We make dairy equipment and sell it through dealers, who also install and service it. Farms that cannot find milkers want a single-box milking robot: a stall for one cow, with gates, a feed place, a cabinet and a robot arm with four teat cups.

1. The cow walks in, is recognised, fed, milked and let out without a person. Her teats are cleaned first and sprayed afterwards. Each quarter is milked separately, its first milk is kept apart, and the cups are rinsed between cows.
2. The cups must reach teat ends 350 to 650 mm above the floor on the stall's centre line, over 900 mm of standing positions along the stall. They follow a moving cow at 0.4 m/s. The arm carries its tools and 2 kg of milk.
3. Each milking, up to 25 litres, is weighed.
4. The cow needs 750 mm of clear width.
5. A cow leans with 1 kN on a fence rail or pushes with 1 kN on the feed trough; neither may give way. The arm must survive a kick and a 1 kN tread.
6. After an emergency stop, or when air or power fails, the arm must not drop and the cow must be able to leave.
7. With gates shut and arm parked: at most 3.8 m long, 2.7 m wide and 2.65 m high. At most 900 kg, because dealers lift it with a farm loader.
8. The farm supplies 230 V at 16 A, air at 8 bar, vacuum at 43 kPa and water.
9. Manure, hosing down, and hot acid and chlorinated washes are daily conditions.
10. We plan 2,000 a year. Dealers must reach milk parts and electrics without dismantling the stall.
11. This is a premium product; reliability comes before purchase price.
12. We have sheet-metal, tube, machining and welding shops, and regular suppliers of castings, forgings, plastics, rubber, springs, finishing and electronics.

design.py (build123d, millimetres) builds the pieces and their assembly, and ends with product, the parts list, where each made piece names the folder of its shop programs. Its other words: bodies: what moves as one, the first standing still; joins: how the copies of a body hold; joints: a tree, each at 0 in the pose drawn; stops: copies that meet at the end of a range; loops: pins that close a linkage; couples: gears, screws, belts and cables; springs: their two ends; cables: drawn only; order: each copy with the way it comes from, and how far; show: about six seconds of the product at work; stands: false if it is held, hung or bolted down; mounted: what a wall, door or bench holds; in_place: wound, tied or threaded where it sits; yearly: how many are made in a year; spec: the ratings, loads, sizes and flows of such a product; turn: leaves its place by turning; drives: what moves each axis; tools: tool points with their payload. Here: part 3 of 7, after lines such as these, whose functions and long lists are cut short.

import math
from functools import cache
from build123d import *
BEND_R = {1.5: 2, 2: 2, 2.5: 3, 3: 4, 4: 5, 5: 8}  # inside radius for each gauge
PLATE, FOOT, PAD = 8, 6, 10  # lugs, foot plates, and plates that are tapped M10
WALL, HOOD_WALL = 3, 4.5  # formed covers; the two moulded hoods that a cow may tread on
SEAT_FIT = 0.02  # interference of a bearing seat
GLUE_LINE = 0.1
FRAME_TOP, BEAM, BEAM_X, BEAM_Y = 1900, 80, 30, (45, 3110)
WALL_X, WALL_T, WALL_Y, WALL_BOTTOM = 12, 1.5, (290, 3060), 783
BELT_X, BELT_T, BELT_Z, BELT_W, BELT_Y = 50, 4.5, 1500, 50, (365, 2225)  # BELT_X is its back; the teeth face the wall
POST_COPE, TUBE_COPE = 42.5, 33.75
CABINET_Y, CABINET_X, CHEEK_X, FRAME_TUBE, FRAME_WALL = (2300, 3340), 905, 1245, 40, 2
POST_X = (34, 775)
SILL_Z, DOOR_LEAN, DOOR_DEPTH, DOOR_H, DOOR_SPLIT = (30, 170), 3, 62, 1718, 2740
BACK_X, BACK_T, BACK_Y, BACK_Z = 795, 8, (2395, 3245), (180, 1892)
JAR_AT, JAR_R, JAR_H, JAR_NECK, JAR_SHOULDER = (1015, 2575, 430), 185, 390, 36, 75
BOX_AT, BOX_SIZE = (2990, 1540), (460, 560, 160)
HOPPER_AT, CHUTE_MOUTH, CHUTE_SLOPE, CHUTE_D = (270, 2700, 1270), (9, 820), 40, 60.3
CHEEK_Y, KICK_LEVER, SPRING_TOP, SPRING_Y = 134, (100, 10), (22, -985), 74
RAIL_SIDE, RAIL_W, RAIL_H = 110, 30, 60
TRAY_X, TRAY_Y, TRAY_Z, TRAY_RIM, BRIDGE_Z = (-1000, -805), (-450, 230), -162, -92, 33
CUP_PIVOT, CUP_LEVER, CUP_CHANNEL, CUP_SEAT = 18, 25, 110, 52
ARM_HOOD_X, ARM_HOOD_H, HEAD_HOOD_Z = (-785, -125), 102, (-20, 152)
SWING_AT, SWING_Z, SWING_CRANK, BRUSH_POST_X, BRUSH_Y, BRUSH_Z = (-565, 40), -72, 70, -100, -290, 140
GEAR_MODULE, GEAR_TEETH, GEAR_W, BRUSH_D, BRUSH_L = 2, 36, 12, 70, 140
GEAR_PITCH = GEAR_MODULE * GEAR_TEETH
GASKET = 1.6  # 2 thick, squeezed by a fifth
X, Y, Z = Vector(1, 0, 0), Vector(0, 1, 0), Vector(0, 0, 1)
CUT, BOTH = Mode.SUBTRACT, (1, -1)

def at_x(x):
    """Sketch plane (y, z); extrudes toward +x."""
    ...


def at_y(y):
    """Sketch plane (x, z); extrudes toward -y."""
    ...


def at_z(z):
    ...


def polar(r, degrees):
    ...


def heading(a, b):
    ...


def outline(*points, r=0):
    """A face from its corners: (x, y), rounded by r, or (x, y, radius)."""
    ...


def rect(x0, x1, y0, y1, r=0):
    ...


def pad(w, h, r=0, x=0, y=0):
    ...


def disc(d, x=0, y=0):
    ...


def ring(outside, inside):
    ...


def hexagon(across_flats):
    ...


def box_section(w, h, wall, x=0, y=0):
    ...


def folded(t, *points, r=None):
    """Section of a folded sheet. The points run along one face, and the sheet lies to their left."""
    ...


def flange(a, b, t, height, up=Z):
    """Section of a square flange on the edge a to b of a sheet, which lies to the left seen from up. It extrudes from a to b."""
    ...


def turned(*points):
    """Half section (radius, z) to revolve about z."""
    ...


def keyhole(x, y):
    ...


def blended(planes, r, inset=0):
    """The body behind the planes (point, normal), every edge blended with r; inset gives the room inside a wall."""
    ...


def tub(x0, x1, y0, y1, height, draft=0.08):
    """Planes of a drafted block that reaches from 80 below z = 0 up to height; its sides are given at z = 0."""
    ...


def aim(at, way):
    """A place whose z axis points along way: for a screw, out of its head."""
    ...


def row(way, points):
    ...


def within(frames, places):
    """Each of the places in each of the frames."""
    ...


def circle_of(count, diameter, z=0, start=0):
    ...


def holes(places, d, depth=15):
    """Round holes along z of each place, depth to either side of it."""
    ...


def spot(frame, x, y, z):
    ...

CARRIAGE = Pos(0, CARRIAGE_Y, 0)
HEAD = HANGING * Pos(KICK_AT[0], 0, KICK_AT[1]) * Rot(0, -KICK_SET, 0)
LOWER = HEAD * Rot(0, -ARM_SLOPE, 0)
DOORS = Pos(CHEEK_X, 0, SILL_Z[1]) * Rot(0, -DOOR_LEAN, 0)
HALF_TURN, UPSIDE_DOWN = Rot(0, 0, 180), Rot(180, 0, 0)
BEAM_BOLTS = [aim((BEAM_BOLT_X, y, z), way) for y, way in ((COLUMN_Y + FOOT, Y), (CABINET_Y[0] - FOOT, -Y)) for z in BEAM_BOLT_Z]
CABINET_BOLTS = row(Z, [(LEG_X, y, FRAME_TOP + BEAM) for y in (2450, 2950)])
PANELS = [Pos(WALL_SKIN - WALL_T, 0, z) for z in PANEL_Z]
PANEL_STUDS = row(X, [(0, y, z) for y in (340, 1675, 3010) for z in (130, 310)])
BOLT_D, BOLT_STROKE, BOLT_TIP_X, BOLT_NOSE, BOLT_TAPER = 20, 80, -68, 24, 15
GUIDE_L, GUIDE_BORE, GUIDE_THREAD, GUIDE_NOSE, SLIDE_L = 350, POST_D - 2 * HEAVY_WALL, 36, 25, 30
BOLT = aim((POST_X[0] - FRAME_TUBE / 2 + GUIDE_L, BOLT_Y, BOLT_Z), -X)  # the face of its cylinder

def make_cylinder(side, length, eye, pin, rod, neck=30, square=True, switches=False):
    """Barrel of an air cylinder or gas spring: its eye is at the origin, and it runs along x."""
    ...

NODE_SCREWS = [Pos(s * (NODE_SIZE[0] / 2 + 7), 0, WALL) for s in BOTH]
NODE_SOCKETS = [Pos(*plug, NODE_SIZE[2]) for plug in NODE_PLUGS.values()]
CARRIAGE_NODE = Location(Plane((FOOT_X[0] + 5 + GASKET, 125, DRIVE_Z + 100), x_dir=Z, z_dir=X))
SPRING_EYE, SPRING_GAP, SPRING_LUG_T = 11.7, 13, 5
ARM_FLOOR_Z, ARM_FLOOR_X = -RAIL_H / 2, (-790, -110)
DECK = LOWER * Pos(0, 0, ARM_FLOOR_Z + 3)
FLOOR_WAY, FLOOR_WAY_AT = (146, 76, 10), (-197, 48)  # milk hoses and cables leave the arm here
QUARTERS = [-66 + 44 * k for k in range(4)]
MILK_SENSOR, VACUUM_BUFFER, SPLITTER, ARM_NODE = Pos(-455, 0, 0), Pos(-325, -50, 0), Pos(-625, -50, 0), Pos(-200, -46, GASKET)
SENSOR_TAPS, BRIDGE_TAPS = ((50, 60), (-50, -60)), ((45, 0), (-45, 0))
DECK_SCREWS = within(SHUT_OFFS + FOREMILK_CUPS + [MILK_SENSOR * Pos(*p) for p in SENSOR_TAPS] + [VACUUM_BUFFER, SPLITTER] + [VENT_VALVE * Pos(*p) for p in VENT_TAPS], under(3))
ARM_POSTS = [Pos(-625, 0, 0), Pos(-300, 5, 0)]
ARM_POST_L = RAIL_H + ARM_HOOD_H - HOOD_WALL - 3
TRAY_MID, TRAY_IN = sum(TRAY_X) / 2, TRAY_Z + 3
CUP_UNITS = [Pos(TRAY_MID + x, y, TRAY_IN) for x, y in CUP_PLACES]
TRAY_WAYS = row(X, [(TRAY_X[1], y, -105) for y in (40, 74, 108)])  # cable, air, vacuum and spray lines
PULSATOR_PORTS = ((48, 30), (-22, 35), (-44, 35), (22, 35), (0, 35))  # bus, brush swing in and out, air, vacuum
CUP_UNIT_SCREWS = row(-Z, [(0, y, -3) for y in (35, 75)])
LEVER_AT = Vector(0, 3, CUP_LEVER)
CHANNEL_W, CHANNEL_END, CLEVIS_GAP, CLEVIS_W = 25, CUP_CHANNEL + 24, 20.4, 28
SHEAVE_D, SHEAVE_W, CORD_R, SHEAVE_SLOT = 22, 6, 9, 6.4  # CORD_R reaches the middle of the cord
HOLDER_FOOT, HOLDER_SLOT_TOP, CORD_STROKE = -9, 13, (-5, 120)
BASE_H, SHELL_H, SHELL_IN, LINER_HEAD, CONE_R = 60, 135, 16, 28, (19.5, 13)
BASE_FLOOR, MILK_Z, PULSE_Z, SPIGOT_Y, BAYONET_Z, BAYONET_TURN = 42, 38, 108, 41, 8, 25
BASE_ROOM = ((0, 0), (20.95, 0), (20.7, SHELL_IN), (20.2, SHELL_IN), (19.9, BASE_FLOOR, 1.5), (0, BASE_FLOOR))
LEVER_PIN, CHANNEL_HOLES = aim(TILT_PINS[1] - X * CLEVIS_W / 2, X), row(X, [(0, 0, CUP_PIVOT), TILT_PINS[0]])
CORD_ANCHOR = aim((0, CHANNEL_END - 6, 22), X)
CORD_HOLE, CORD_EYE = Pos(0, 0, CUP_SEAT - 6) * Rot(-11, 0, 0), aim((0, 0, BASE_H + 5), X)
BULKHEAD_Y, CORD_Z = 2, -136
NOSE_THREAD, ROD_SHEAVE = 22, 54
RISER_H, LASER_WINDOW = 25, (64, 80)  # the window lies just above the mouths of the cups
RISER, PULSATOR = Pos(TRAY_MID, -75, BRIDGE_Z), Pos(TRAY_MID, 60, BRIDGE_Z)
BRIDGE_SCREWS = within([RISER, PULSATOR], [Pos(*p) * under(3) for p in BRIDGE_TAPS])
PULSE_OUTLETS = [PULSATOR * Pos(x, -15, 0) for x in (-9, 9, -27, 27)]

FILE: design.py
NOZZLE_TAB = Pos(TRAY_MID, -130, BRIDGE_Z) * Rot(45, 0, 0)  # it aims the spray over the cups
NOZZLE = NOZZLE_TAB * Pos(0, -20, 0)
HEAD_POSTS = [Pos(TRAY_MID + s * 38, -12, BRIDGE_Z) for s in BOTH]
HEAD_POST_L = HEAD_HOOD_Z[1] - HOOD_WALL - BRIDGE_Z
NOSE_Y, HEAD_HOOD_MOUTH = (135, 290), -138
NOSE = Location(Plane((TRAY_MID, NOSE_Y[0], -100), x_dir=X, z_dir=Y))
NOSE_POSTS = row(Y, [(TRAY_MID + s * 50, TRAY_Y[1], -112) for s in BOTH])
NOSE_POST_L = NOSE_Y[1] - WALL - TRAY_Y[1]
HOOD_SCREWS = [f * p * Pos(0, 0, z) for f, posts, z in ((DECK, ARM_POSTS, ARM_POST_L + HOOD_WALL), (HEAD, HEAD_POSTS, HEAD_POST_L + HOOD_WALL), (HEAD, NOSE_POSTS, NOSE_POST_L + WALL)) for p in posts]


@cache
def make_arm_rail():
    wall = LOWER.inverse() * HEAD
    with BuildPart() as rail:
        extrude(at_x(35) * box_section(RAIL_W, RAIL_H, 2), -900)
        split(bisect_by=Plane(wall * Location(at_x(TRAY_X[1]))))
        holes([aim((0, 0, 0), Y)], POST_COPE, 30)
    return rail.part


@cache
def make_kick_lever():
    x, z = KICK_LEVER
    with BuildPart() as lever:
        extrude(at_y(0) * outline((-30, 32, 28), (x + 15, z + 13, 12), (x + 15, z - 13, 12), (-30, -36, 28)), SPRING_LUG_T)
        holes([aim((0, 0, 0), Y)], POST_COPE + 0.2)
        holes([aim((x, 0, z), Y)], 10)
    return lever.part


@cache
def make_arm_floor():
    half = RAIL_SIDE - RAIL_W / 2
    with BuildPart() as floor:
        extrude(at_z(-3) * rect(*ARM_FLOOR_X, -half, half), 3)
        extrude(at_z(-3) * pad(*FLOOR_WAY, *FLOOR_WAY_AT), 3, mode=CUT)
        for x in (-700, -520, -490, -460, -430):
            extrude(at_z(-3) * pad(14, 80, 7, x, 0), 3, mode=CUT)  # drains
        holes(DECK_SCREWS, 6.6)
        holes(within(ARM_NODE, NODE_SCREWS), 6.4)
        holes([Pos(*SWING_AT, 0)], 17)
    return floor.part


@cache
def make_hood_clip():
    with BuildPart() as clip:
        extrude(at_y(RAIL_SIDE + RAIL_W / 2 + 3) * outline((-20, -5), (20, -5), (20, 20), (9, 20), (9, 48), (-9, 48), (-9, 20), (-20, 20), r=2), 3)
    return clip.part


@cache
def make_head_tray():
    """The wall on the arm's side rises to the bridge, with a gusset toward the cups."""
    (low, high), (rear, front), reach = TRAY_X, TRAY_Y, BEND_R[3] + 3
    start, a, b = rear + 40, low + reach, high - reach
    with BuildPart() as tray:
        extrude(at_z(TRAY_Z) * outline((a, front), (a, start), (low + 35, rear), (high - 35, rear), (b, start), (b, front)), 3)
        extrude(flange((a, front, TRAY_Z), (a, start, TRAY_Z), 3, TRAY_RIM - TRAY_Z), front - start)
        extrude(flange((b, start, TRAY_Z), (b, front, TRAY_Z), 3, BRIDGE_Z - 3 - TRAY_Z), front - start)
        for cut in (((rear, TRAY_RIM), (-250, TRAY_RIM), (-132, BRIDGE_Z), (rear, BRIDGE_Z)), ((130, TRAY_RIM, 6), (front + 5, TRAY_RIM), (front + 5, BRIDGE_Z), (130, BRIDGE_Z)),
                    ((-88, -82, 10), (88, -82, 10), (88, -22, 10), (-88, -22, 10))):
            extrude(at_x(high) * outline(*cut), -3, mode=CUT)
        for x in QUARTERS:
            extrude(at_z(TRAY_Z) * rect(TRAY_MID + x - 10, TRAY_MID + x + 10, -172, -18, 9), 3, mode=CUT)  # drains
            for y in (55, 120, 185):
                extrude(at_z(TRAY_Z) * pad(26, 50, 5, TRAY_MID + x, y), 3, mode=CUT)
        holes(within(CUP_UNITS, CUP_UNIT_SCREWS), 5.5)
        holes(TRAY_WAYS, 24)
        holes([aim((high, -150, TRAY_RIM + 8), X)], 22)
    return tray.part


@cache
def make_tray_bow():
    (low, high), rear = TRAY_X, TRAY_Y[0]
    with BuildPart() as bow:
        extrude(at_z(TRAY_IN) * folded(3, (low, rear + 37), (low + 35, rear), (high - 35, rear), (high, rear + 37)), TRAY_RIM - TRAY_IN)
    return bow.part


@cache
def make_tray_wall(t, cords=False):
    """Closes the front of the tray, or carries the four cord cylinders."""
    with BuildPart() as wall:
        extrude(at_y(0) * outline((TRAY_X[0] + 3, TRAY_IN, 5), (TRAY_X[1] - 3, TRAY_IN, 5), (TRAY_X[1] - 3, TRAY_RIM), (TRAY_X[0] + 3, TRAY_RIM)), t)
        if cords:
            for x in QUARTERS:
                extrude(at_y(0) * rect(TRAY_MID + x - 11.2, TRAY_MID + x + 11.2, CORD_Z - 11.2, 0, 11.1), t, mode=CUT)
    return wall.part


@cache
def make_bridge():
    """Carries laser, pulsator and spray nozzle"""
    with BuildPart() as bridge:
        extrude(at_y(125) * folded(3, (TRAY_X[1], BRIDGE_Z), (TRAY_X[0], BRIDGE_Z), (TRAY_X[0], TRAY_RIM)), 250)
        tip = spot(NOZZLE_TAB, 0, -32, 0)
        extrude(at_x(TRAY_MID - 15) * folded(3, (-125, BRIDGE_Z), (NOZZLE_TAB.position.Y, BRIDGE_Z), (tip.Y, tip.Z)), 30)
        holes(BRIDGE_SCREWS, 6.6)
        holes([NOZZLE], 8.5, 5)
        holes(PULSE_OUTLETS + [PULSATOR * Pos(x, y, 0) for x, y in PULSATOR_PORTS], 12)
        extrude(at_z(BRIDGE_Z) * pad(48, 26, 8, TRAY_MID, -10), -3, mode=CUT)
    return bridge.part


@cache
def make_cup_channel():
    """Holds one cup's holder and its tilt cylinder; the cord's standing end is tied through its tail"""
    half = CHANNEL_W / 2
    with BuildPart() as channel:
        extrude(at_y(CHANNEL_END) * folded(2, (-half, 28), (-half, 0), (half, 0), (half, 28)), CHANNEL_END + 12)
        holes(CHANNEL_HOLES, 6.1, 30)
        holes([CORD_ANCHOR], 4, 30)
        holes(CUP_UNIT_SCREWS, 6.4)
    return channel.part


@cache
def make_cup_holder(slotted=True):
    """Tilts about x; the cord pulls the cup into its cone. It comes round a sheave on the pivot, so that it has a lever of only 9, and tilting doesn't slacken it."""
    with BuildPart() as holder:
        revolve(turned((0, HOLDER_FOOT), (9, HOLDER_FOOT), (10, HOLDER_FOOT + 1), (10, 34), (22.5, 49), (22.5, CUP_SEAT + 14), (19.1, CUP_SEAT + 14), (13, CUP_SEAT), (6, CUP_SEAT),
                       (6, CUP_SEAT - 11), (0, CUP_SEAT - 11)))
        if slotted:
            extrude(at_z(HOLDER_FOOT) * pad(SHEAVE_SLOT, 30), HOLDER_SLOT_TOP - HOLDER_FOOT, mode=CUT)
            holes([aim((0, 0, 0), X)], 6.2)
            holes([aim(LEVER_AT, X)], 5.9)
            holes([CORD_HOLE * Pos(0, 0, -18)], 4.5, 18)
    return holder.part


@cache
def make_sheave():
    half, rim, root = SHEAVE_W / 2, SHEAVE_D / 2, CORD_R - 1.5
    with BuildPart() as sheave:
        revolve(turned((3.05, -half), (rim, -half), (rim, -2), (root, -1.6, 1.4), (root, 1.6, 1.4), (rim, 2), (rim, half), (3.05, half)))
    return sheave.part


@cache
def make_tilt_rod():
    with BuildPart() as rod:
        extrude(at_z(-CLEVIS_W / 2) * rect(-6, 22, -6, 6, 4), CLEVIS_W)
        extrude(at_z(-CLEVIS_GAP / 2) * rect(-10, 16, -10, 10), CLEVIS_GAP, mode=CUT)
        extrude(at_x(20) * disc(6), 55)
        Hole(3.05)
    return rod.part


def spigot(z, start, d):
    """Half section of a barbed hose spigot that runs along y."""
    r = d / 2
    return at_z(z) * outline((0, start), (r, start), (r, SPIGOT_Y - 7), (r + 0.6, SPIGOT_Y - 6.5), (r - 0.2, SPIGOT_Y), (0, SPIGOT_Y))


def spigot_bore(z, start, d):
    return at_z(z) * outline((0, start), (d / 2 - 0.01 * (SPIGOT_Y - start), start), (d / 2, SPIGOT_Y), (0, SPIGOT_Y))


def nipple_bore():
    return turned((0, 20), (4.7, 20), (4.5, MILK_Z + 4.5, 4.4), (0, MILK_Z + 4.5))


@cache
def make_cup_base(drilled=True):
    """Drawn mouth down. It twists onto the shell's two pins. The liner's tail sits on an elbow, which drains from its lowest point into the milk tube,
    swept by the air from a 1 mm bleed; the room round it stays dry. The cord is tied to its eye."""
    floor = BASE_FLOOR + 3
    with BuildPart() as ribs:  # they make the cone that seats in the holder
        for angle in (0, 60, 120):
            extrude(at_z(floor) * (Rot(0, 0, angle) * pad(2 * CONE_R[0] + 2, 3)), BASE_H - floor, taper=1)
        revolve(turned((12, floor), (CONE_R[0], floor), (CONE_R[1], BASE_H), (12, BASE_H)), mode=Mode.INTERSECT)
    with BuildPart() as base:
        revolve(turned((0, 0), (24.2, 0), (23.2, BASE_FLOOR), (CONE_R[0], floor), (CONE_R[1] + 0.4, floor), (CONE_R[1], BASE_H), (10.5, BASE_H), (10.2, floor, 1), (0, floor)))
        add(ribs)
        revolve(spigot(MILK_Z, 21, 12), Axis((0, 0, MILK_Z), Y))
        revolve(turned(*BASE_ROOM), mode=CUT)
        revolve(turned((0, 22), (5.5, 22), (6, 24), (6.3, floor), (0, floor)))
        extrude(at_y(21.5) * outline((-6.1, BASE_FLOOR + 0.5), (-5.9, MILK_Z - 6, 5.8), (5.9, MILK_Z - 6, 5.8), (6.1, BASE_FLOOR + 0.5)), 21.5)
        extrude(at_z(floor) * pad(4, 11, 1), BASE_H + 10 - floor, taper=1)
        revolve(nipple_bore(), mode=CUT)
        revolve(spigot_bore(MILK_Z, 0, 9), Axis((0, 0, MILK_Z), Y), mode=CUT)
        for turn in (Pos(), HALF_TURN):
            extrude(turn * (at_x(15) * outline((5.8, -1), (13, -1), (13, BAYONET_Z + 2.6, 1.5), (-2.6, BAYONET_Z + 2.6, 2.5), (-2.6, BAYONET_Z - 2.6, 2.5), (5.8, BAYONET_Z - 2.6, 1))), 12, mode=CUT)
        holes([Pos(0, 14, MILK_Z - 5)], 1, 3)  # air bleed
        holes([Pos(0, -8.2, BASE_FLOOR)], 2.5, 4)  # drain
        if drilled:
            holes([CORD_EYE], 4, 4)
    return base.part


@cache
def make_cup_shell():
    """Drawn mouth down; the liner's tail is pulled through its floor and seals there."""
    with BuildPart() as shell:
        revolve(turned((19.5, 0), (22.5, 0), (20.5, SHELL_H), (8, SHELL_H), (8.05, SHELL_H - 3), (17.1, SHELL_H - 3)))
        revolve(spigot(PULSE_Z, 19, 8), Axis((0, 0, PULSE_Z), Y))
        revolve(spigot_bore(PULSE_Z, 15, 4.4), Axis((0, 0, PULSE_Z), Y), mode=CUT)
        for turn in (Pos(), HALF_TURN):
            extrude(turn * (at_x(19) * disc(5.1, 0, SHELL_H - SHELL_IN + BAYONET_Z)), 5, taper=2)
    return shell.part


@cache
def make_liner():
    """Drawn mouth down and stretched by 9 %: lip of 22, mouth chamber, barrel, a bead that locks under the shell's floor, and a tail. Skirt and tail press 0.4 into the shell."""
    bead = LINER_HEAD + SHELL_H
    with BuildPart() as liner:
        revolve(turned((11, 0), (26, 0), (28.5, 4), (27, 27), (25, 44), (21.85, 44), (22.1, LINER_HEAD), (17, LINER_HEAD), (14, 36), (13, 120), (8.4, 150), (8.4, bead),
                       (9.4, bead), (9.4, bead + 1.5), (8, bead + 5), (8, bead + 15), (5.7, bead + 15), (5.5, 149), (10.5, 119), (11.5, 35), (15.5, 25.3), (24.4, 25), (25.8, 5), (24.5, 2.5), (11, 2.5)))
    return liner.part


@cache
def make_round_cylinder(stroke):
    """ISO 6432, 25 bore; its threaded nose points along z."""
    length = stroke + 65
    with BuildPart() as barrel:
        extrude(disc(NOSE_THREAD), 22)
        extrude(disc(27), -length)
        extrude(at_z(-stroke - 35) * disc(10.1), length, mode=CUT)
    return barrel.part


@cache
def make_cord_rod():
    """Its fork carries a sheave, so that the cord moves twice as far."""
    with BuildPart() as rod:
        extrude(at_z(-150) * disc(10), 181)
        extrude(at_z(30) * pad(16, 14, 2), ROD_SHEAVE - 22)
        extrude(at_z(ROD_SHEAVE - SHEAVE_D / 2 - 1) * pad(SHEAVE_SLOT, 20), 30, mode=CUT)
        holes([aim((0, 0, ROD_SHEAVE), X)], 5.98)
    return rod.part


@cache
def make_nose_nut():
    with BuildPart() as nut:
        extrude(hexagon(32), 10)
        Hole(NOSE_THREAD / 2)
    return nut.part


@cache
def make_laser():
    """Three-layer scanner behind a bowed window."""
    with BuildPart() as laser:
        extrude(outline((-65, 45), (-65, -30), (0, -52, 90), (65, -30), (65, 45), r=8), 85)
        extrude(at_z(LASER_WINDOW[0]) * rect(-55, 55, -70, -36, 4), LASER_WINDOW[1] - LASER_WINDOW[0], mode=CUT)
        holes([Pos(*p) for p in BRIDGE_TAPS], 6, 14)
    return laser.part


@cache
def make_laser_riser():
    with BuildPart() as riser:
        extrude(pad(120, 50), RISER_H)
        holes([Pos(*p) for p in BRIDGE_TAPS], 6.6, 40)
    return riser.part


@cache
def make_block(length, width, height, taps):
    """A sealed unit that is screwed from below."""
    with BuildPart() as block:
        extrude(pad(length, width, 8), height)
        chamfer(block.edges().group_by(Axis.Z)[-1], 4)
        holes([Pos(x, y, 0) for x, y in taps], 6, 14)
    return block.part


@cache
def make_canister(d, height):
    """A round unit with one screw in its foot."""
    with BuildPart() as unit:
        revolve(turned((3, 0), (d / 2, 0), (d / 2, height - 12, d / 5), (5, height - 12), (5, height), (0, height), (0, 14), (3, 14)))
    return unit.part


@cache
def make_foremilk_cup():
    """The first 8 ml run in at the side, and the air leaves through lid and vent valve into the milk line, until the float shuts it.
    After milking the vent valve shuts that line and airs the lid, so that the float drops and the cup drains through the shut-off valve."""
    with BuildPart() as cup:
        revolve(turned((3, 0), (15, 0), (15, 66), (9, 66), (9, 20), (0, 20), (0, 14), (3, 14)))
        holes(row(X, [(-12, 0, z) for z in (24, 54)]), 6, 5)
    return cup.part


@cache
def make_foremilk_lid():
    """A soft stopper, 0.3 tight in its cup, with the float's seat below."""
    with BuildPart() as lid:
        revolve(turned((6.8, -6), (9.15, -6), (9.35, 0), (15, 0), (14.9, 3), (6.4, 3), (6, 18), (3.6, 18), (3.9, 0)))
    return lid.part


@cache
def make_ball(d):
    with BuildPart() as ball:
        Sphere(d / 2)
    return ball.part


@cache
def make_spray_nozzle():
    with BuildPart() as nozzle:
        revolve(turned((1, -13), (4, -13), (4, 0), (7, 0), (7, 30), (4, 40), (1, 40)))
    return nozzle.part


def arm_hood_section(inset=0):
    """A flat crown, a facet to each side, and a step above the rim."""
    half, draft = RAIL_SIDE + RAIL_W / 2 - 0.5 - inset, 0.08
    step, knee, r = 22 - 0.4 * inset, 60 - 0.35 * inset, 15 - inset
    side = [(half, 0), (half - draft * step, step, 7 - inset), (half - draft * step - 4, step + 5, 2 + inset), (half - draft * knee - 4, knee, r), (72 - 0.41 * inset, ARM_HOOD_H - inset, r)]
    return outline(*side, *[(-p[0], *p[1:]) for p in side[::-1]])


def head_hood_body(inset=0):
    height = HEAD_HOOD_Z[1] - HEAD_HOOD_Z[0]
    facets = [((0, 23, height), (0, 0.6, 1)), *[((67 * s, 0, height), (s, 0, 0.9)) for s in BOTH], *[((67 * s, 23, height), (s, 0.5, 0.85)) for s in BOTH]]
    return blended(tub(-108, 108, -190, NOSE_Y[1] - 8, height, 0.06) + facets, 20, inset)


def nose_body(inset=0):
    return blended(tub(-114, 114, -79, 79, NOSE_Y[1] - NOSE_Y[0], 0.055), 22, inset)


@cache
def make_arm_hood():
    start, end = ARM_HOOD_X
    with BuildPart() as hood:
        extrude(at_x(start) * arm_hood_section(), end - start)
        extrude(at_x(start) * arm_hood_section(HOOD_WALL), end - start, mode=CUT)
        extrude(rect(start, end, -200, 200), 200, taper=1, mode=Mode.INTERSECT)
        holes(ARM_POSTS, 6.6, 200)
    return hood.part

@cache
def make_head_hood():
    """Open toward the cups."""
    with BuildPart() as hood:
        add(head_hood_body())
        add(head_hood_body(HOOD_WALL), mode=CUT)
        extrude(rect(-200, 200, HEAD_HOOD_MOUTH, 400), 250, taper=1, mode=Mode.INTERSECT)
        holes(within(Pos(-TRAY_MID, 0, 0), HEAD_POSTS), 6.6, 200)
    return hood.part


@cache
def make_nose():
    with BuildPart() as nose:
        add(nose_body())
        add(nose_body(WALL), mode=CUT)
        split(bisect_by=Plane.XY)
        holes(within(NOSE.inverse(), NOSE_POSTS), 6.6, 100)
    return nose.part


# ------------------------------------------------------------------ brushes

SWING = LOWER * Pos(*SWING_AT, 0)
SWING_TOP, HUB_L, SWING_TUBE = ARM_FLOOR_Z - 12, 53.6, 30
HUB_ENDS = [aim((0, 0, SWING_Z + s * HUB_L / 2), Z * s) for s in BOTH]
POST_T, POST_LEG = 5, (98, 138)
SWING_END = Vector(BRUSH_POST_X + 3 - POST_T - SWING_AT[0], BRUSH_Y + sum(POST_LEG) / 2 - SWING_AT[1])
SWING_HEADING = heading((0, 0), tuple(SWING_END))
SWING_BARREL, LOCK_L, LOCK_H = 220, 50, 52
CRANK_Z, CRANK_ANGLE, SWING_ANCHOR = -62, 138, Vector(310 + LOCK_L, RAIL_SIDE - SWING_AT[1])
CRANK_PIN = polar(SWING_CRANK, CRANK_ANGLE)
SWING_PINS = [spot(SWING, pin.X, pin.Y, CRANK_Z - 6) for pin in (SWING_ANCHOR, CRANK_PIN)]
SWING_AXIS = spot(SWING, 0, 0, 1) - SWING.position
SWING_SCREWS = [SWING * Pos(pin + Z * CRANK_Z) * UPSIDE_DOWN for pin in (SWING_ANCHOR, CRANK_PIN)]
BRUSH_POST = LOWER * Pos(BRUSH_POST_X + 3, BRUSH_Y, BRUSH_Z) * Location(Plane.YZ)  # z runs along the brushes
CARTRIDGE_L, GEAR_Z, BRUSH_SHAFT_D = 35, -25, 11.95
SPINDLES = [Pos(GEAR_PITCH / 2, 0, 0), Pos(-GEAR_PITCH / 2, 0, 0), Pos(GEAR_PITCH / 2, -GEAR_PITCH, 0)]  # two brushes and the motor
SHAFTS = [BRUSH_POST * p * Rot(0, 0, turn) for p, turn in zip(SPINDLES, (0, 180 / GEAR_TEETH, 180 / GEAR_TEETH))]
BRUSH_RODS = [p * Pos(0, -BRUSH_D / 2 - 6, 0) for p in SPINDLES[:2]]
CARTRIDGE_SCREWS = circle_of(2, 48, 5, 90)
BRUSH_BEARINGS = within(SHAFTS[:2], [Pos(), Pos(0, 0, CARTRIDGE_L - 8)])
GEAR_PIN, BRUSH_PIN = aim((-13, 0, GEAR_Z - 6), X), aim((-13, 0, CARTRIDGE_L + 10), X)
BRUSH_MOTOR_SCREWS = row(-Z, [(x, y, -POST_T) for x in (-48, -14) for y in (-60, -100)])
GEAR_COVER = Pos(0, -38, -POST_T) * Rot(0, 180, 0)
GEAR_COVER_SCREWS = [Pos(x * 89, y * 55, WALL) for x in BOTH for y in BOTH]


@cache
def make_swing_bracket():
    half = RAIL_SIDE + RAIL_W / 2 - 3
    with BuildPart() as bracket:
        extrude(at_z(SWING_TOP) * rect(-35, 35, -half - SWING_AT[1], half - SWING_AT[1], 6), 12)
        holes([Pos()], 16, 60)
    return bracket.part


@cache
def make_swing_cylinder():
    """Round, 40 bore. A spring shuts the rod lock in its nose when the air fails: 1000 N on a lever of 50 or more, against 18 N m of the brush arm's weight. The lock is"""
    with BuildPart() as barrel:
        add(make_cylinder(44, SWING_BARREL, SPRING_EYE, 10, 12, 22, False, True))
        extrude(at_x(SWING_BARREL) * disc(44), LOCK_L)
        extrude(at_y(0) * disc(24, SWING_BARREL + LOCK_L / 2, 0), LOCK_H)
        extrude(at_x(SWING_BARREL) * disc(12.1), LOCK_L, mode=CUT)
    return barrel.part


@cache
def make_swing_arm():
    """Swung out, it holds the brushes just behind the cups."""
    with BuildPart() as arm:
        extrude(at_x(10) * box_section(SWING_TUBE, SWING_TUBE, 2, 0, SWING_Z), SWING_END.length + 20)
        split(bisect_by=Plane((SWING_END.length, 0, 0), z_dir=polar(-1, -SWING_HEADING)))
        holes([Pos(0, 0, SWING_Z)], POST_COPE, 30)
    return arm.part


@cache
def make_swing_crank():
    with BuildPart() as crank:
        extrude(at_z(CRANK_Z) * outline((8, -18), (SWING_CRANK + 13, -12, 11), (SWING_CRANK + 13, 12, 11), (8, 18)), PLATE)
        holes([Pos()], POST_COPE, 100)
        holes([Pos(SWING_CRANK, 0, 0)], 8, 100)
    return crank.part


@cache
def make_brush_post():
    (near, far), foot = POST_LEG, SWING_Z - SWING_TUBE / 2 - 4 - BRUSH_Z
    with BuildPart() as post:
        extrude(outline((-65, -152), (near, -152), (near, foot, 4), (far, foot, 4), (far, -125, 40), (98, -40, 40), (98, 52), (-98, 52), (-98, -125), r=12), -POST_T)
        holes(SPINDLES, 24)
        holes(within(SPINDLES[:2], CARTRIDGE_SCREWS) + within(GEAR_COVER, GEAR_COVER_SCREWS), 5)
        holes(BRUSH_MOTOR_SCREWS, 5.5)
    return post.part


@cache
def make_cartridge():
    """A 6001 sits in each end"""
    top, seat = CARTRIDGE_L, (28 - SEAT_FIT) / 2
    with BuildPart() as cartridge:
        revolve(turned((14.4, 0), (29.5, 0), (30, 0.5), (30, 4.5), (29.5, 5), (18, 5), (18, top - 1), (17, top), (14.4, top), (seat, top - 0.4), (seat, top - 8), (11, top - 8), (11, 8), (seat, 8), (seat, 0.4)))
        holes(CARTRIDGE_SCREWS, 5.5)
    return cartridge.part


@cache
def make_brush_shaft():
    low, top = GEAR_Z - 12, CARTRIDGE_L + BRUSH_L - 30
    with BuildPart() as shaft:
        extrude(at_z(low) * disc(BRUSH_SHAFT_D), top - low)
        holes(within([GEAR_PIN, BRUSH_PIN], Pos(0, 0, 13)), 4)
    return shaft.part


def involute_gear(module, teeth, backlash=0.2):
    """Outline of a spur gear of 20 degrees, with a tooth on +x."""
    pitch = module * teeth / 2
    base, root = pitch * math.cos(math.radians(20)), pitch - 1.25 * module
    roll = lambda r: math.tan(a := math.acos(min(base / r, 1))) - a
    half = lambda r: math.degrees((math.pi * module / 2 - backlash) / (2 * pitch) + roll(pitch) - roll(r))
    radii, edges = (root, pitch - 0.3 * module, pitch + module), []
    for k in range(teeth):
        middle = 360 / teeth * k
        rise, fall = ([polar(r, middle + s * half(r)) for r in radii] for s in (-1, 1))
        edges += [Edge.make_three_point_arc(*rise), Edge.make_line(rise[2], fall[2]), Edge.make_three_point_arc(*fall[::-1]), Edge.make_line(fall[0], polar(root, middle + 360 / teeth - half(root)))]
    return Face(Wire(edges))


GEAR_GAP = 0.6  # between the end of its hub and the face of the motor
GEAR_BLANK = ((6.02, GEAR_Z - 12), (12.5, GEAR_Z - 12), (13, GEAR_Z - 11.5), (13, GEAR_Z), (GEAR_PITCH / 2 + GEAR_MODULE, GEAR_Z), (GEAR_PITCH / 2 + GEAR_MODULE, GEAR_Z + GEAR_W),
              (8.5, GEAR_Z + GEAR_W), (8.5, -GEAR_GAP), (6.02, -GEAR_GAP))


@cache
def make_brush_gear():
    with BuildPart() as gear:
        revolve(turned(*GEAR_BLANK))
        extrude(at_z(GEAR_Z - 20) * involute_gear(GEAR_MODULE, GEAR_TEETH), 60, mode=Mode.INTERSECT)
        holes([GEAR_PIN * Pos(0, 0, 13)], 4)
    return gear.part


@cache
def make_brush():
    """Rows of tufts on a core."""
    root, tips = CARTRIDGE_L + 4, [tuple(polar(BRUSH_D / 2 if k % 3 else 17, 10 * k))[:2] for k in range(36)]
    with BuildPart() as brush:
        extrude(at_z(root) * disc(26), BRUSH_L)
        for k in range(5):
            extrude(at_z(root + 14 + 25 * k) * Rot(0, 0, 15 * k) * outline(*tips), 22)
        extrude(at_z(root + BRUSH_L - 3) * disc(38), 3)  # end cap
        extrude(at_z(root) * disc(12.05), BRUSH_L - 30, mode=CUT)
        holes([BRUSH_PIN * Pos(0, 0, 13)], 4)
    return brush.part


@cache
def make_brush_motor():
    with BuildPart() as motor:
        extrude(rect(-62, 62, -125, -50, 14), 105)
        fillet(motor.edges().group_by(Axis.Z)[-1], 10)
        holes(SPINDLES[2:], 12.1, 30)
        holes(BRUSH_MOTOR_SCREWS, 5, 17)
    return motor.part


@cache
def make_brush_motor_shaft():
    with BuildPart() as shaft:
        extrude(at_z(30) * disc(12), GEAR_Z - 42)
        holes([GEAR_PIN * Pos(0, 0, 13)], 4)
    return shaft.part


@cache
def make_gear_cover():
    with BuildPart() as cover:
        extrude(pad(162, 166, 30), 42, taper=1.5)
        fillet(cover.edges().group_by(Axis.Z)[-1], 4.5)
        extrude(pad(194, 130, 12), WALL, taper=1.5)
        extrude(pad(156, 160, 27), 42 - WALL, taper=1.5, mode=CUT)
        fillet(cover.edges().filter_by_position(Axis.Z, 41.9 - WALL, 42.1 - WALL), 1.5)
        holes(GEAR_COVER_SCREWS, 5.5)
    return cover.part


# ------------------------------------------------------------------ cabinet

POST_YS = (CABINET_Y[0] + 2 + FRAME_TUBE / 2, CABINET_Y[1] - 2 - FRAME_TUBE / 2)
ROOF_Z, INSIDE_Y = FRAME_TOP - WALL_T, (CABINET_Y[0] + 2, CABINET_Y[1] - 2)
RAIL_LEVELS = (40, ROOF_Z - FRAME_TUBE / 2)
CABINET_POSTS = [Pos(x, y, (FOOT + ROOF_Z) / 2) * Rot(90, 0, 0) for x in POST_X for y in POST_YS]
SHORT_RAILS = [Pos(sum(POST_X) / 2, y, z) * Rot(0, 0, 90) for y in POST_YS for z in RAIL_LEVELS]
LONG_RAIL_L, CABINET_MID = POST_YS[1] - POST_YS[0] - FRAME_TUBE, sum(POST_YS) / 2
LONG_RAILS = [Pos(x, CABINET_MID, RAIL_LEVELS[0]) for x in POST_X]
BACK_RAILS = [Pos(BACK_X, CABINET_MID, z) * Rot(0, 180, 0) for z in (BACK_Z[0] + FRAME_TUBE, ROOF_Z)]
WALL_RAIL = Pos(POST_X[0], CABINET_MID, RAIL_LEVELS[1])
BACK_RAIL_SCREWS = row(-X, [(-BACK_T, y, 22) for y in (-400, 0, 400)])
CHEEK_TOP = (CHEEK_X - (ROOF_Z - SILL_Z[1]) * math.tan(math.radians(DOOR_LEAN)), ROOF_Z)
CHEEK_EDGE = ((CABINET_X, SILL_Z[0]), (CHEEK_X - 20, SILL_Z[0]), (CHEEK_X, SILL_Z[1]), CHEEK_TOP)
EAR_W, EAR_L, EAR_RIB_X = 100, 48, (POST_X[0], CABINET_X - 20)
SERVICE_DOOR, CHUTE_PANEL, FEED_WINDOW = (321, 868, 310, 1880), (130, 317, 310, 1168), (150, 305, 1180, 1850)
HOSE_SLOT, HOSE_SLOT_AT, CHEEK_STOP = (95, 165, 20), (1047.5, 822.5), aim((1050, CABINET_Y[0], 1130), -Y)
KNOCK_OUT = (1012, 1130, 185, 595)
LATCH = aim((742, CABINET_Y[0] - WALL_T, 1120), -Y)
LOCK = aim((820, CABINET_Y[0] - WALL_T, 1160), -Y)
SEAM_HOLES = row(Y, [(886, CABINET_Y[0], z) for z in (315, 690, 765, 885)])
AIR_WAY, PLATE_WAYS = aim((100, CABINET_Y[0], 1770), -Y), row(X, [(BACK_X + BACK_T, 2960, 930), (BACK_X + BACK_T, 2745, 1200), (BACK_X + BACK_T, 2950, 860)])
ROOF_WAYS = [Pos(x, y, FRAME_TOP) for x, y in ((850, 3270), (905, 3270), (960, 3270), (860, 2370), (835, 2660), (915, 2370))]  # air, mains, vacuum, milk; water, spray and the arm's vacuum; separated milk
CHAIN_INLET, BEAM_OUTLET = aim((100, CABINET_Y[0], 1825), -Y), Pos(135, 2400, FRAME_TOP)
DISPENSER_H, HOPPER_SHELF_T = 147, 3
CHUTE_KNEE = CHUTE_MOUTH[1] + (HOPPER_AT[0] - CHUTE_MOUTH[0]) * math.tan(math.radians(CHUTE_SLOPE))
CHUTE_PATH = ((*HOPPER_AT[:2], HOPPER_AT[2] - HOPPER_SHELF_T - DISPENSER_H - 2), (*HOPPER_AT[:2], CHUTE_KNEE), (CHUTE_MOUTH[0], HOPPER_AT[1], CHUTE_MOUTH[1]))
CHUTE, CHUTE_MITRE = (Pos(CHUTE_PATH[1]) * Rot(0, (90 - CHUTE_SLOPE) * share, 0) for share in (1, 0.5))
DOOR_GAP, HINGE_AXIS, DOOR_HINGE_Z = 5, (25, 24), (420, 1450)
DOOR_W = (DOOR_SPLIT - 3 - CABINET_Y[0], CABINET_Y[1] - DOOR_SPLIT - 3)
DOOR_FRAMES = [DOORS * Location(Plane((DOOR_GAP, y, 6), x_dir=Z, z_dir=X)) for y in CABINET_Y]  # x runs up the door
DOOR_HINGES = [DOORS * Pos(DOOR_GAP + HINGE_AXIS[0], y + s * HINGE_AXIS[1], z) * Rot(90 - 90 * s, 0, 0) for y, s in zip(CABINET_Y, BOTH) for z in DOOR_HINGE_Z]
HOOK_T = 5
BRACKET_Z = HOOK_T / 2 + 3.1
DOOR_CATCHES = [Pos(CHEEK_X - 14, DOOR_SPLIT - 60 * s, SILL_Z[1]) for s in BOTH]
DOOR_STRIKES = [door * Pos(WALL + GLUE_LINE, y - catch.position.Y, 1) * Rot(0, math.degrees(math.atan(0.08)), 0) for door, y, catch in zip(DOOR_FRAMES, CABINET_Y, DOOR_CATCHES)]
SCREEN = Pos(1090, -240, DOOR_DEPTH - 12)
SCREEN_SCREWS = row(-Z, [(x * 80, y * 100, -WALL) for x in BOTH for y in BOTH])
CLIP_Z = 8  # of the cable over a clip's base
CABLE_CLIPS = [aim((x, INSIDE_Y[0] + GLUE_LINE, 1450), Y) * Rot(0, 0, 90) for x in (960, 1100)] + [DOOR_FRAMES[0] * Pos(SCREEN.position.X, -45, DOOR_DEPTH - WALL - GLUE_LINE) * UPSIDE_DOWN]
DOOR_STRIP = Pos(DOOR_H / 2 + 130, DOOR_W[1] - 38, DOOR_DEPTH + 10) * Rot(0, 0, 90)
STRIP_SCREWS = row(-Z, [(0, y, -10 - WALL) for y in (-600, 0, 600)])

BACK = Location(at_x(BACK_X + BACK_T))  # (y, z) on the back plate's face
BEHIND = Location(at_x(BACK_X)) * Rot(0, 180, 0)  # (-y, z) on its other face
BOX = BACK * Pos(*BOX_AT, 0)
BOX_RIM, BOX_RIM_T, LID_FLANGE = 20, 2, 14
LID_TOP = BOX_SIZE[2] + BOX_RIM_T + GASKET + WALL_T
LID = BOX * Pos(0, 0, LID_TOP) * UPSIDE_DOWN
LID_SCREWS = [Pos(x * (BOX_SIZE[0] + BOX_RIM) / 2, y * (BOX_SIZE[1] + BOX_RIM) / 2, LID_TOP) for x in (-1, 0, 1) for y in (-1, 0, 1) if x or y]
BOX_ENTRIES = row(-Y, [(32 * (k - 6), -BOX_SIZE[1] / 2, 45 + 50 * (k % 2)) for k in range(13)])  # one cable each; the last is the mains cord's
BOX_OUTLETS = row(-X, [(-BOX_SIZE[0] / 2, 250, z) for z in (35, 80, 125)])  # arm bus, stop button, drives
GLANDS, LARGE_GLANDS = BOX_ENTRIES[:-1] + BOX_OUTLETS[:-1], [BOX_ENTRIES[-1], BOX_OUTLETS[-1]]
MAIN_SWITCH = aim((-BOX_SIZE[0] / 2, -110, 110), -X)
BOX_UNITS = {  # place on the box's floor; width, height, depth
    "Drive supply": (-95, 165, 200, 125, 125), "Control supply": (75, 165, 60, 125, 115), "Contactor": (172, 165, 55, 85, 100), "Controller": (-120, 10, 150, 110, 55),
    "Safety relay": (8, 10, 25, 100, 110), "Stop contactor": (83, 10, 45, 85, 90), "Mains breaker": (172, 10, 54, 90, 70), "Brake chopper": (-140, -110, 70, 70, 60),
    "Auger relay": (-35, -110, 18, 70, 70), "Pump starter": (45, -110, 45, 80, 90), "Terminal strip": (0, -195, 300, 45, 45)}
PLATE_UNITS = {
    "Valve terminal": (2960, 1130, 260, 90, 70), "Air service unit": (3170, 1090, 70, 200, 80), "Balance regulator": (3040, 930, 60, 110, 90), "Vacuum gauge": (2870, 930, 50, 50, 40),
    "Sanitary trap": (3130, 660, 120, 260, 130), "Milk pump": (3070, 265, 200, 150, 200), "Milk valves": (2620, 262, 240, 80, 130), "Wash valves": (2660, 1650, 70, 50, 50),
    "Dump valve": (3170, 900, 70, 90, 70)}
REAR_UNITS = {"Air tank": (-3090, 1320, 120, 520, 210)}
UNITS = {**BOX_UNITS, **PLATE_UNITS, **REAR_UNITS}
UNIT_AT = {name: frame * Pos(*size[:2], 0) for frame, units in ((BOX * Pos(0, 0, WALL_T), BOX_UNITS), (BACK, PLATE_UNITS), (BEHIND, REAR_UNITS)) for name, size in units.items()}
PUMP_OUTLET, UNION_D, UNION_L, CHECK_VALVE_L = aim((-125, 100, 115), Y), 44, 14, 70  # on top of the casing; DIN 11851 DN 20, Rd 44 x 1/6
CHECK_VALVE = UNIT_AT["Milk pump"] * PUMP_OUTLET
UNIT_SCREWS = [UNIT_AT[name] * Pos(s * (size[2] / 2 + 10), 0, 3) for name, size in UNITS.items() for s in BOTH]
EARTH_STUDS = [aim((880, INSIDE_Y[1] + WALL_T, 1150), -Y), BOX * aim((BOX_SIZE[0] / 2, -215, 70), -X), BOX * aim((150, -215, LID_TOP), -Z)]  # cabinet, box, lid
CABINET_NODES = [BACK * Pos(y, 1480, GASKET) * Rot(0, 0, 90) for y in (2525, 2660)]
NODES = [CARRIAGE * CARRIAGE_NODE, DECK * ARM_NODE, *CABINET_NODES]
SOCKETS = within(NODES, NODE_SOCKETS)
HOPPER = Pos(HOPPER_AT)
HOPPER_SCREWS = row(-Z, [(x * 42, y * 42, -HOPPER_SHELF_T - 4) for x in BOTH for y in BOTH])

JAR = Pos(JAR_AT)
CRADLE_Z, CRADLE_T, CELL_H = (-12, 460), 4, 60
CRADLE_RIBS = [Rot(0, 0, 45 + 90 * k) for k in range(4)]
RIB_SCREWS = [aim((105, -16, CRADLE_Z[0] - 3), -Z), aim((80, -16, CRADLE_Z[1] + CRADLE_T), Z)]
SHELF_Z = CRADLE_Z[1] + CRADLE_T + CELL_H
CELL_SCREWS = [aim((0, 0, CRADLE_Z[1]), -Z), aim((0, 0, SHELF_Z + 4), Z)]
SHELF_BACK, SHELF_H = BACK_X + BACK_T - JAR_AT[0], 130
JAR_SHELF_SCREWS = row(X, [(SHELF_BACK + 4, y, SHELF_Z + SHELF_H / 2 + z) for y in (-45, 45) for z in (-38, 38)])
JAR_RAIL = Pos(POST_X[1] - PLATE, CABINET_MID, JAR_AT[2] + SHELF_Z + SHELF_H / 2)
JAR_VENT = aim((22, 50, JAR_H + 31), Y)
JAR_INLETS = [polar(150, 14 * k - 21) + Z * 400 for k in range(4)]


def hook_screws(sheet):
    return row(-Y, [(-85, 2 - HINGE_AXIS[1] - sheet, z) for z in (24, 43)])


def corner_screws(x0, x1, z0, z1):
    return row(-Y, [(x, CABINET_Y[0] - WALL_T, z) for x in (x0 + 14, x1 - 14 - 40 * (x1 > 800)) for z in (z0 + 14, z1 - 14 - 40 * (z1 > 1800))])


@cache
def make_cabinet_foot():
    """Two ears stand out from under the sheet, where a drill and a socket reach their anchors from above."""
    sheet, inner, outer = CABINET_Y[0] - POST_YS[0], WALL_X + EAR_W, CABINET_X - EAR_W
    with BuildPart() as foot:
        extrude(outline((WALL_X, FRAME_TUBE / 2), (WALL_X, sheet - EAR_L, 10), (inner, sheet - EAR_L, 10), (inner, sheet), (outer, sheet), (outer, sheet - EAR_L, 10),
                        (CABINET_X, sheet - EAR_L, 10), (CABINET_X, FRAME_TUBE / 2), r=4), FOOT)
        holes([Pos(x, sheet - EAR_L / 2, 0) for x in (inner - 35, outer + 35)], 14)  # M12 floor anchors
    return foot.part


@cache
def make_foot_rib():
    """Stiffens an ear of the cabinet's foot; the sheet is at y = 0."""
    with BuildPart() as rib:
        extrude(at_x(-FOOT / 2) * outline((0, 0), (8 - EAR_L, 0), (8 - EAR_L, 10, 6), (-10, 62, 6), (0, 62)), FOOT)
    return rib.part


@cache
def make_back_rail():
    with BuildPart() as rail:
        extrude(at_y(LONG_RAIL_L / 2) * outline((0, 0), (FRAME_TUBE, 0), (FRAME_TUBE, 6), (6, 6), (6, FRAME_TUBE), (0, FRAME_TUBE)), LONG_RAIL_L)
        holes(BACK_RAIL_SCREWS, 6, 20)
    return rail.part


@cache
def make_wall_rail():
    """The top beam is bolted through it"""
    with BuildPart() as rail:
        extrude(at_y(LONG_RAIL_L / 2) * box_section(FRAME_TUBE, FRAME_TUBE, FRAME_WALL), LONG_RAIL_L)
        holes(within(WALL_RAIL.inverse(), CABINET_BOLTS), 16.25, 150)
    return rail.part


@cache
def make_rear_sheet():
    with BuildPart() as sheet:
        extrude(at_y(INSIDE_Y[0]) * rect(WALL_X, CABINET_X, FOOT, ROOF_Z), 2)
        for opening in ((360, 745, 345, 1800), (165, 285, 345, 1130), FEED_WINDOW):
            extrude(at_y(INSIDE_Y[0]) * rect(*opening, 14), 2, mode=CUT)
        for x in (176, 822):
            extrude(at_y(INSIDE_Y[0]) * keyhole(x, 115), 2, mode=CUT)
        holes(row(Y, [(x, CABINET_Y[0], z) for x in (146, 852) for z in (75, 135)]), 9)
        holes(BEAM_BOLTS[2:] + row(Y, [(65, CABINET_Y[0], 646), (90, CABINET_Y[0], 308)]), 9)
        holes(corner_screws(*SERVICE_DOOR) + corner_screws(*CHUTE_PANEL), 6.4)
        holes([LATCH, LOCK], 26)
        holes(SEAM_HOLES, 9)
        extrude(at_y(INSIDE_Y[0]) * rect(0, POST_X[0] + FRAME_TUBE / 2, BELT_Z - 42, BELT_Z + 42, 3), 2, mode=CUT)  # the belt lug stands on the post
        holes([CHAIN_INLET], 52)
        holes([AIR_WAY], 26)
    return sheet.part


@cache
def make_panel(size, latch=False):
    """Service door or chute panel."""
    with BuildPart() as panel:
        extrude(at_y(CABINET_Y[0]) * rect(*size, 4), WALL_T)
        holes(corner_screws(*size), 5.5)
        if latch:
            holes([LATCH, LOCK], 19)
    return panel.part


@cache
def make_latch():
    with BuildPart() as latch:
        extrude(pad(32, 110, 8, 0, 42), 9)
        extrude(disc(19), -14)
    return latch.part


@cache
def make_door_lock():
    with BuildPart() as lock:
        revolve(turned((0, -14), (9.5, -14), (9.5, 0), (15, 0), (13, 5, 2), (8, 5), (8, -4), (0, -4)))
        extrude(at_z(-4) * pad(7, 7, 1), 8)  # for a square key
    return lock.part


def feed_window_body(inset=0):
    x0, x1, z0, z1 = FEED_WINDOW
    return blended(tub(-(x1 - x0) / 2 - 4, (x1 - x0) / 2 + 4, -(z1 - z0) / 2 - 4, (z1 - z0) / 2 + 4, 40, 0.12), 16, inset)


@cache
def make_feed_window():
    with BuildPart() as window:
        add(feed_window_body())
        add(feed_window_body(WALL), mode=CUT)
        split(bisect_by=Plane.XY)
    return window.part


@cache
def make_rear_cheek():
    with BuildPart() as cheek:
        extrude(at_y(INSIDE_Y[0]) * outline(*CHEEK_EDGE, (CABINET_X, ROOF_Z)), 2)
        extrude(at_y(INSIDE_Y[0]) * pad(*HOSE_SLOT, *HOSE_SLOT_AT), 2, mode=CUT)
        extrude(at_y(INSIDE_Y[0]) * pad(36, 125, 14, 1158, 1215), 2, mode=CUT)  # finger hole behind the door
        x0, x1, z0, z1 = KNOCK_OUT  # slit all round but for a bridge in each corner
        for slit in [(x0 + 6, x1 - 6, z - 1.5, z + 1.5) for z in (z0, z1)] + [(x - 1.5, x + 1.5, z0 + 6, z1 - 6) for x in (x0, x1)]:
            extrude(at_y(INSIDE_Y[0]) * rect(*slit), 2, mode=CUT)
        holes(row(Y, [(HOSE_SLOT_AT[0] + 64 * s, CABINET_Y[0], HOSE_SLOT_AT[1] + 78) for s in BOTH]), 7)
        holes([CHEEK_STOP], 22.5)
        holes(within(DOOR_HINGES[:2], hook_screws(2)), 5.5)
    return cheek.part


@cache
def make_front_sheet():
    with BuildPart() as sheet:
        extrude(at_y(INSIDE_Y[1] + WALL_T) * outline((WALL_X, FOOT), (CABINET_X, FOOT), *CHEEK_EDGE, (WALL_X, ROOF_Z)), WALL_T)
        holes(within(DOOR_HINGES[2:], hook_screws(WALL_T)), 5.5)
        holes(EARTH_STUDS[:1], 5)
    return sheet.part


@cache
def make_cow_sheet():
    (x1, _, z1), (x2, y, z2) = CHUTE_PATH[1:]
    x, slope = POST_X[0] - FRAME_TUBE / 2 - WALL_T, (z1 - z2) / (x1 - x2)
    with BuildPart() as sheet:
        extrude(at_x(x) * rect(*INSIDE_Y, FOOT, ROOF_Z), WALL_T)
        with BuildSketch(at_x(x)):
            with Locations((y, z2 + slope * (x + WALL_T / 2 - x2))):
                Ellipse(CHUTE_D / 2 + 0.2, CHUTE_D / 2 * math.hypot(1, slope) + slope * WALL_T / 2 + 0.1)
        extrude(amount=WALL_T, mode=CUT)
        holes(within(PANELS, PANEL_STUDS[4:]), 16)
        holes([BOLT * Pos(0, 0, GUIDE_L)], BOLT_D + 2)
        holes(row(X, [(x, 2331, z) for z in (56, 158)]), 11)
        for z in (45, 85):
            extrude(at_x(x) * pad(95, 24, 4, 2405, z), WALL_T, mode=CUT)  # drains
    return sheet.part


@cache
def make_roof():
    with BuildPart() as roof:
        extrude(at_z(ROOF_Z) * rect(WALL_X + 0.5, CHEEK_TOP[0], *CABINET_Y), WALL_T)
        holes(CABINET_BOLTS, 11, 100)
        holes([HOPPER], 50, 800)  # the feed pipe goes on into the hopper
        holes(ROOF_WAYS, 32)
        holes([BEAM_OUTLET], 52)
    return roof.part


@cache
def make_grommet(hole, sheet):
    r = hole / 2
    with BuildPart() as grommet:
        revolve(turned((r - 3.4, 3), (r + 4, 3, 1.5), (r + 4, 0), (r, 0), (r, -sheet), (r + 1.2, -sheet), (r - 1, -sheet - 4), (r - 3.4, -sheet - 4)))
    return grommet.part


@cache
def make_edge_trim(width, height, r, sheet):
    """Keeps hoses and cables off the edge of a slot; the sheet lies below z = 0."""
    with BuildPart() as trim:
        for grow, z, length in ((5, 0, 3), (0, -sheet, sheet), (1.2, -sheet - 3, 3)):
            extrude(at_z(z) * pad(width + 2 * grow, height + 2 * grow, r + grow), length)
        extrude(at_z(3) * pad(width - 6, height - 6, r - 3), -sheet - 6, mode=CUT)
    return trim.part


@cache
def make_sill():
    with BuildPart() as sill:
        extrude(at_y(INSIDE_Y[1]) * folded(WALL_T, (BACK_X, SILL_Z[0]), *CHEEK_EDGE[1:3], (CHEEK_X - 35, SILL_Z[1])), INSIDE_Y[1] - INSIDE_Y[0])
        holes([Pos(1000, CABINET_MID, SILL_Z[0])], 50)  # drain
        holes(DOOR_CATCHES, 7)
    return sill.part


@cache
def make_chute():
    """Falls along -z from its mitre with the neck. The mouth is cut flush with the wall, and the feed leaps from it into the trough"""
    length = math.dist(*CHUTE_PATH[1:])
    with BuildPart() as chute:
        extrude(at_z(CHUTE_D) * ring(CHUTE_D, CHUTE_D - 4), -length - 2 * CHUTE_D)
        split(bisect_by=Plane(CHUTE.inverse() * CHUTE_MITRE), keep=Keep.BOTTOM)
        split(bisect_by=Plane(CHUTE.inverse() * aim(CHUTE_PATH[2], X)))
    return chute.part


@cache
def make_chute_neck():
    """Stands under the dispenser's outlet"""
    with BuildPart() as neck:
        extrude(Plane(CHUTE_PATH[0]) * ring(CHUTE_D, CHUTE_D - 4), CHUTE_KNEE - CHUTE_D - CHUTE_PATH[0][2])
        split(bisect_by=Plane(CHUTE_MITRE))
    return neck.part


@cache
def make_hinge_hook():
    """The door turns about z"""
    edge, low = 2 - HINGE_AXIS[1] + BEND_R[HOOK_T] + HOOK_T, -HOOK_T / 2
    with BuildPart() as hook:
        extrude(at_z(low) * outline((11, -11, 10), (11, 64, 20), (-105, 64, 20), (-105, edge), (-65, edge), (-65, 42, 6), (-11, 42, 6), (-11, -11, 10)), HOOK_T)
        extrude(flange((-105, edge, low), (-65, edge, low), HOOK_T, 56), 40)
        holes([Pos()], 8.3)
        holes(hook_screws(0), 5)
    return hook.part


@cache
def make_door_catch():
    with BuildPart() as catch:
        extrude(pad(37, 24, 6), 16)
        Hole(2.75)
    return catch.part


@cache
def make_door_strike():
    with BuildPart() as strike:
        extrude(rect(0, 6, -12, 12), 20)
    return strike.part


@cache
def make_door_bracket():
    edge = DOOR_DEPTH - WALL - HINGE_AXIS[0] - BEND_R[3] - 3
    with BuildPart() as bracket:
        extrude(at_z(-1.5) * outline((-11, -11, 8), (11, -11, 8), (edge, 20), (edge, 75), (11, 75), (-11, 12, 8)), 3)
        extrude(flange((edge, 20, -1.5), (edge, 75, -1.5), 3, 50), 55)
        Hole(4.15)
    return bracket.part


def door_body(wide, inset=0):
    """The foot of each door slopes in; the narrow one is sunk for the screen."""
    y0, y1 = (0, DOOR_W[1]) if wide else (-DOOR_W[0], 0)
    body = blended(tub(0, DOOR_H, y0, y1, DOOR_DEPTH) + [((300, 0, DOOR_DEPTH), (-0.05, 0, 1))], 18, inset)
    at = SCREEN.position
    if wide:
        at, size = Vector(DOOR_H - 230, DOOR_W[1] / 2 + 10, DOOR_DEPTH - 6), (110, 190)
    else:
        size = (118, 146)
    sides = [(at + way * s * half, way * s - Z) for way, half in zip((X, Y), size) for s in BOTH]
    body -= blended([(at, -Z), (at + Z * 80, Z), *sides], 8, -inset)
    return body.fillet(8 - inset, body.faces().filter_by(Plane.XY).sort_by(Axis.Z)[-1].inner_wires()[0].edges())


@cache
def make_door(wide):
    with BuildPart() as door:
        add(door_body(wide))
        add(door_body(wide, WALL), mode=CUT)
        split(bisect_by=Plane.XY)
        holes(within(DOOR_STRIP, STRIP_SCREWS) if wide else within(SCREEN, SCREEN_SCREWS), 5.5)
        if not wide:
            holes([SCREEN], 28)
    return door.part


@cache
def make_door_strip():
    with BuildPart() as strip:
        extrude(at_y(690) * box_section(20, 20, 2), 1380)
        holes(STRIP_SCREWS, 7, 10)
    return strip.part


@cache
def make_screen():
    with BuildPart() as screen:
        extrude(pad(218, 274, 10), 14)
        extrude(at_z(14) * pad(178, 236, 2), -1, mode=CUT)
        holes(SCREEN_SCREWS, 5, 13)
    return screen.part


@cache
def make_cable_clip():
    """Holds the screen's cable, which runs along y, on each side of its loop at the door's hinge"""
    with BuildPart() as clip:
        extrude(pad(25, 25, 3), 2)
        extrude(at_y(5) * outline((-6, 0), (6, 0), (6, CLIP_Z + 6, 5), (-6, CLIP_Z + 6, 5)), 10)
        holes([aim((0, 0, CLIP_Z), Y)], 6)
    return clip.part


@cache
def make_back_plate():
    with BuildPart() as plate:
        extrude(at_x(BACK_X) * rect(*BACK_Y, *BACK_Z, 6), BACK_T)
        holes(within(BACK_RAILS, BACK_RAIL_SCREWS), 6.6)
        holes(UNIT_SCREWS + within(CABINET_NODES, NODE_SCREWS), 5)
        holes(within(JAR, JAR_SHELF_SCREWS), 9)
        extrude(at_x(BACK_X) * pad(76, 220, 25, 2447, 1715), BACK_T, mode=CUT)  # cable way
        holes(PLATE_WAYS, 16)
    return plate.part


@cache
def make_control_box():
    """Back and sides; gland plate, top and rim are welded on all round."""
    x, y = BOX_SIZE[0] / 2, BOX_SIZE[1] / 2 - WALL_T
    with BuildPart() as box:
        extrude(at_y(y) * folded(WALL_T, (-x, BOX_SIZE[2]), (-x, 0), (x, 0), (x, BOX_SIZE[2])), 2 * y)
        holes(within(BOX.inverse(), UNIT_SCREWS[:2 * len(BOX_UNITS)]), 5.5)
        holes(BOX_OUTLETS[:-1], 16.2, 5)
        holes(BOX_OUTLETS[-1:], 20.2, 5)
        holes([MAIN_SWITCH], 22.5, 5)
        holes([BOX.inverse() * EARTH_STUDS[1]], 5, 5)
    return box.part


@cache
def make_box_end(glands):
    x, r = BOX_SIZE[0] / 2, BEND_R[WALL_T] + WALL_T
    with BuildPart() as end:
        extrude(at_y(WALL_T - BOX_SIZE[1] / 2) * outline((-x, 0, r), (x, 0, r), (x, BOX_SIZE[2]), (-x, BOX_SIZE[2])), WALL_T)
        if glands:
            holes(BOX_ENTRIES[:-1], 16.2, 5)
            holes(BOX_ENTRIES[-1:], 20.2, 5)
    return end.part
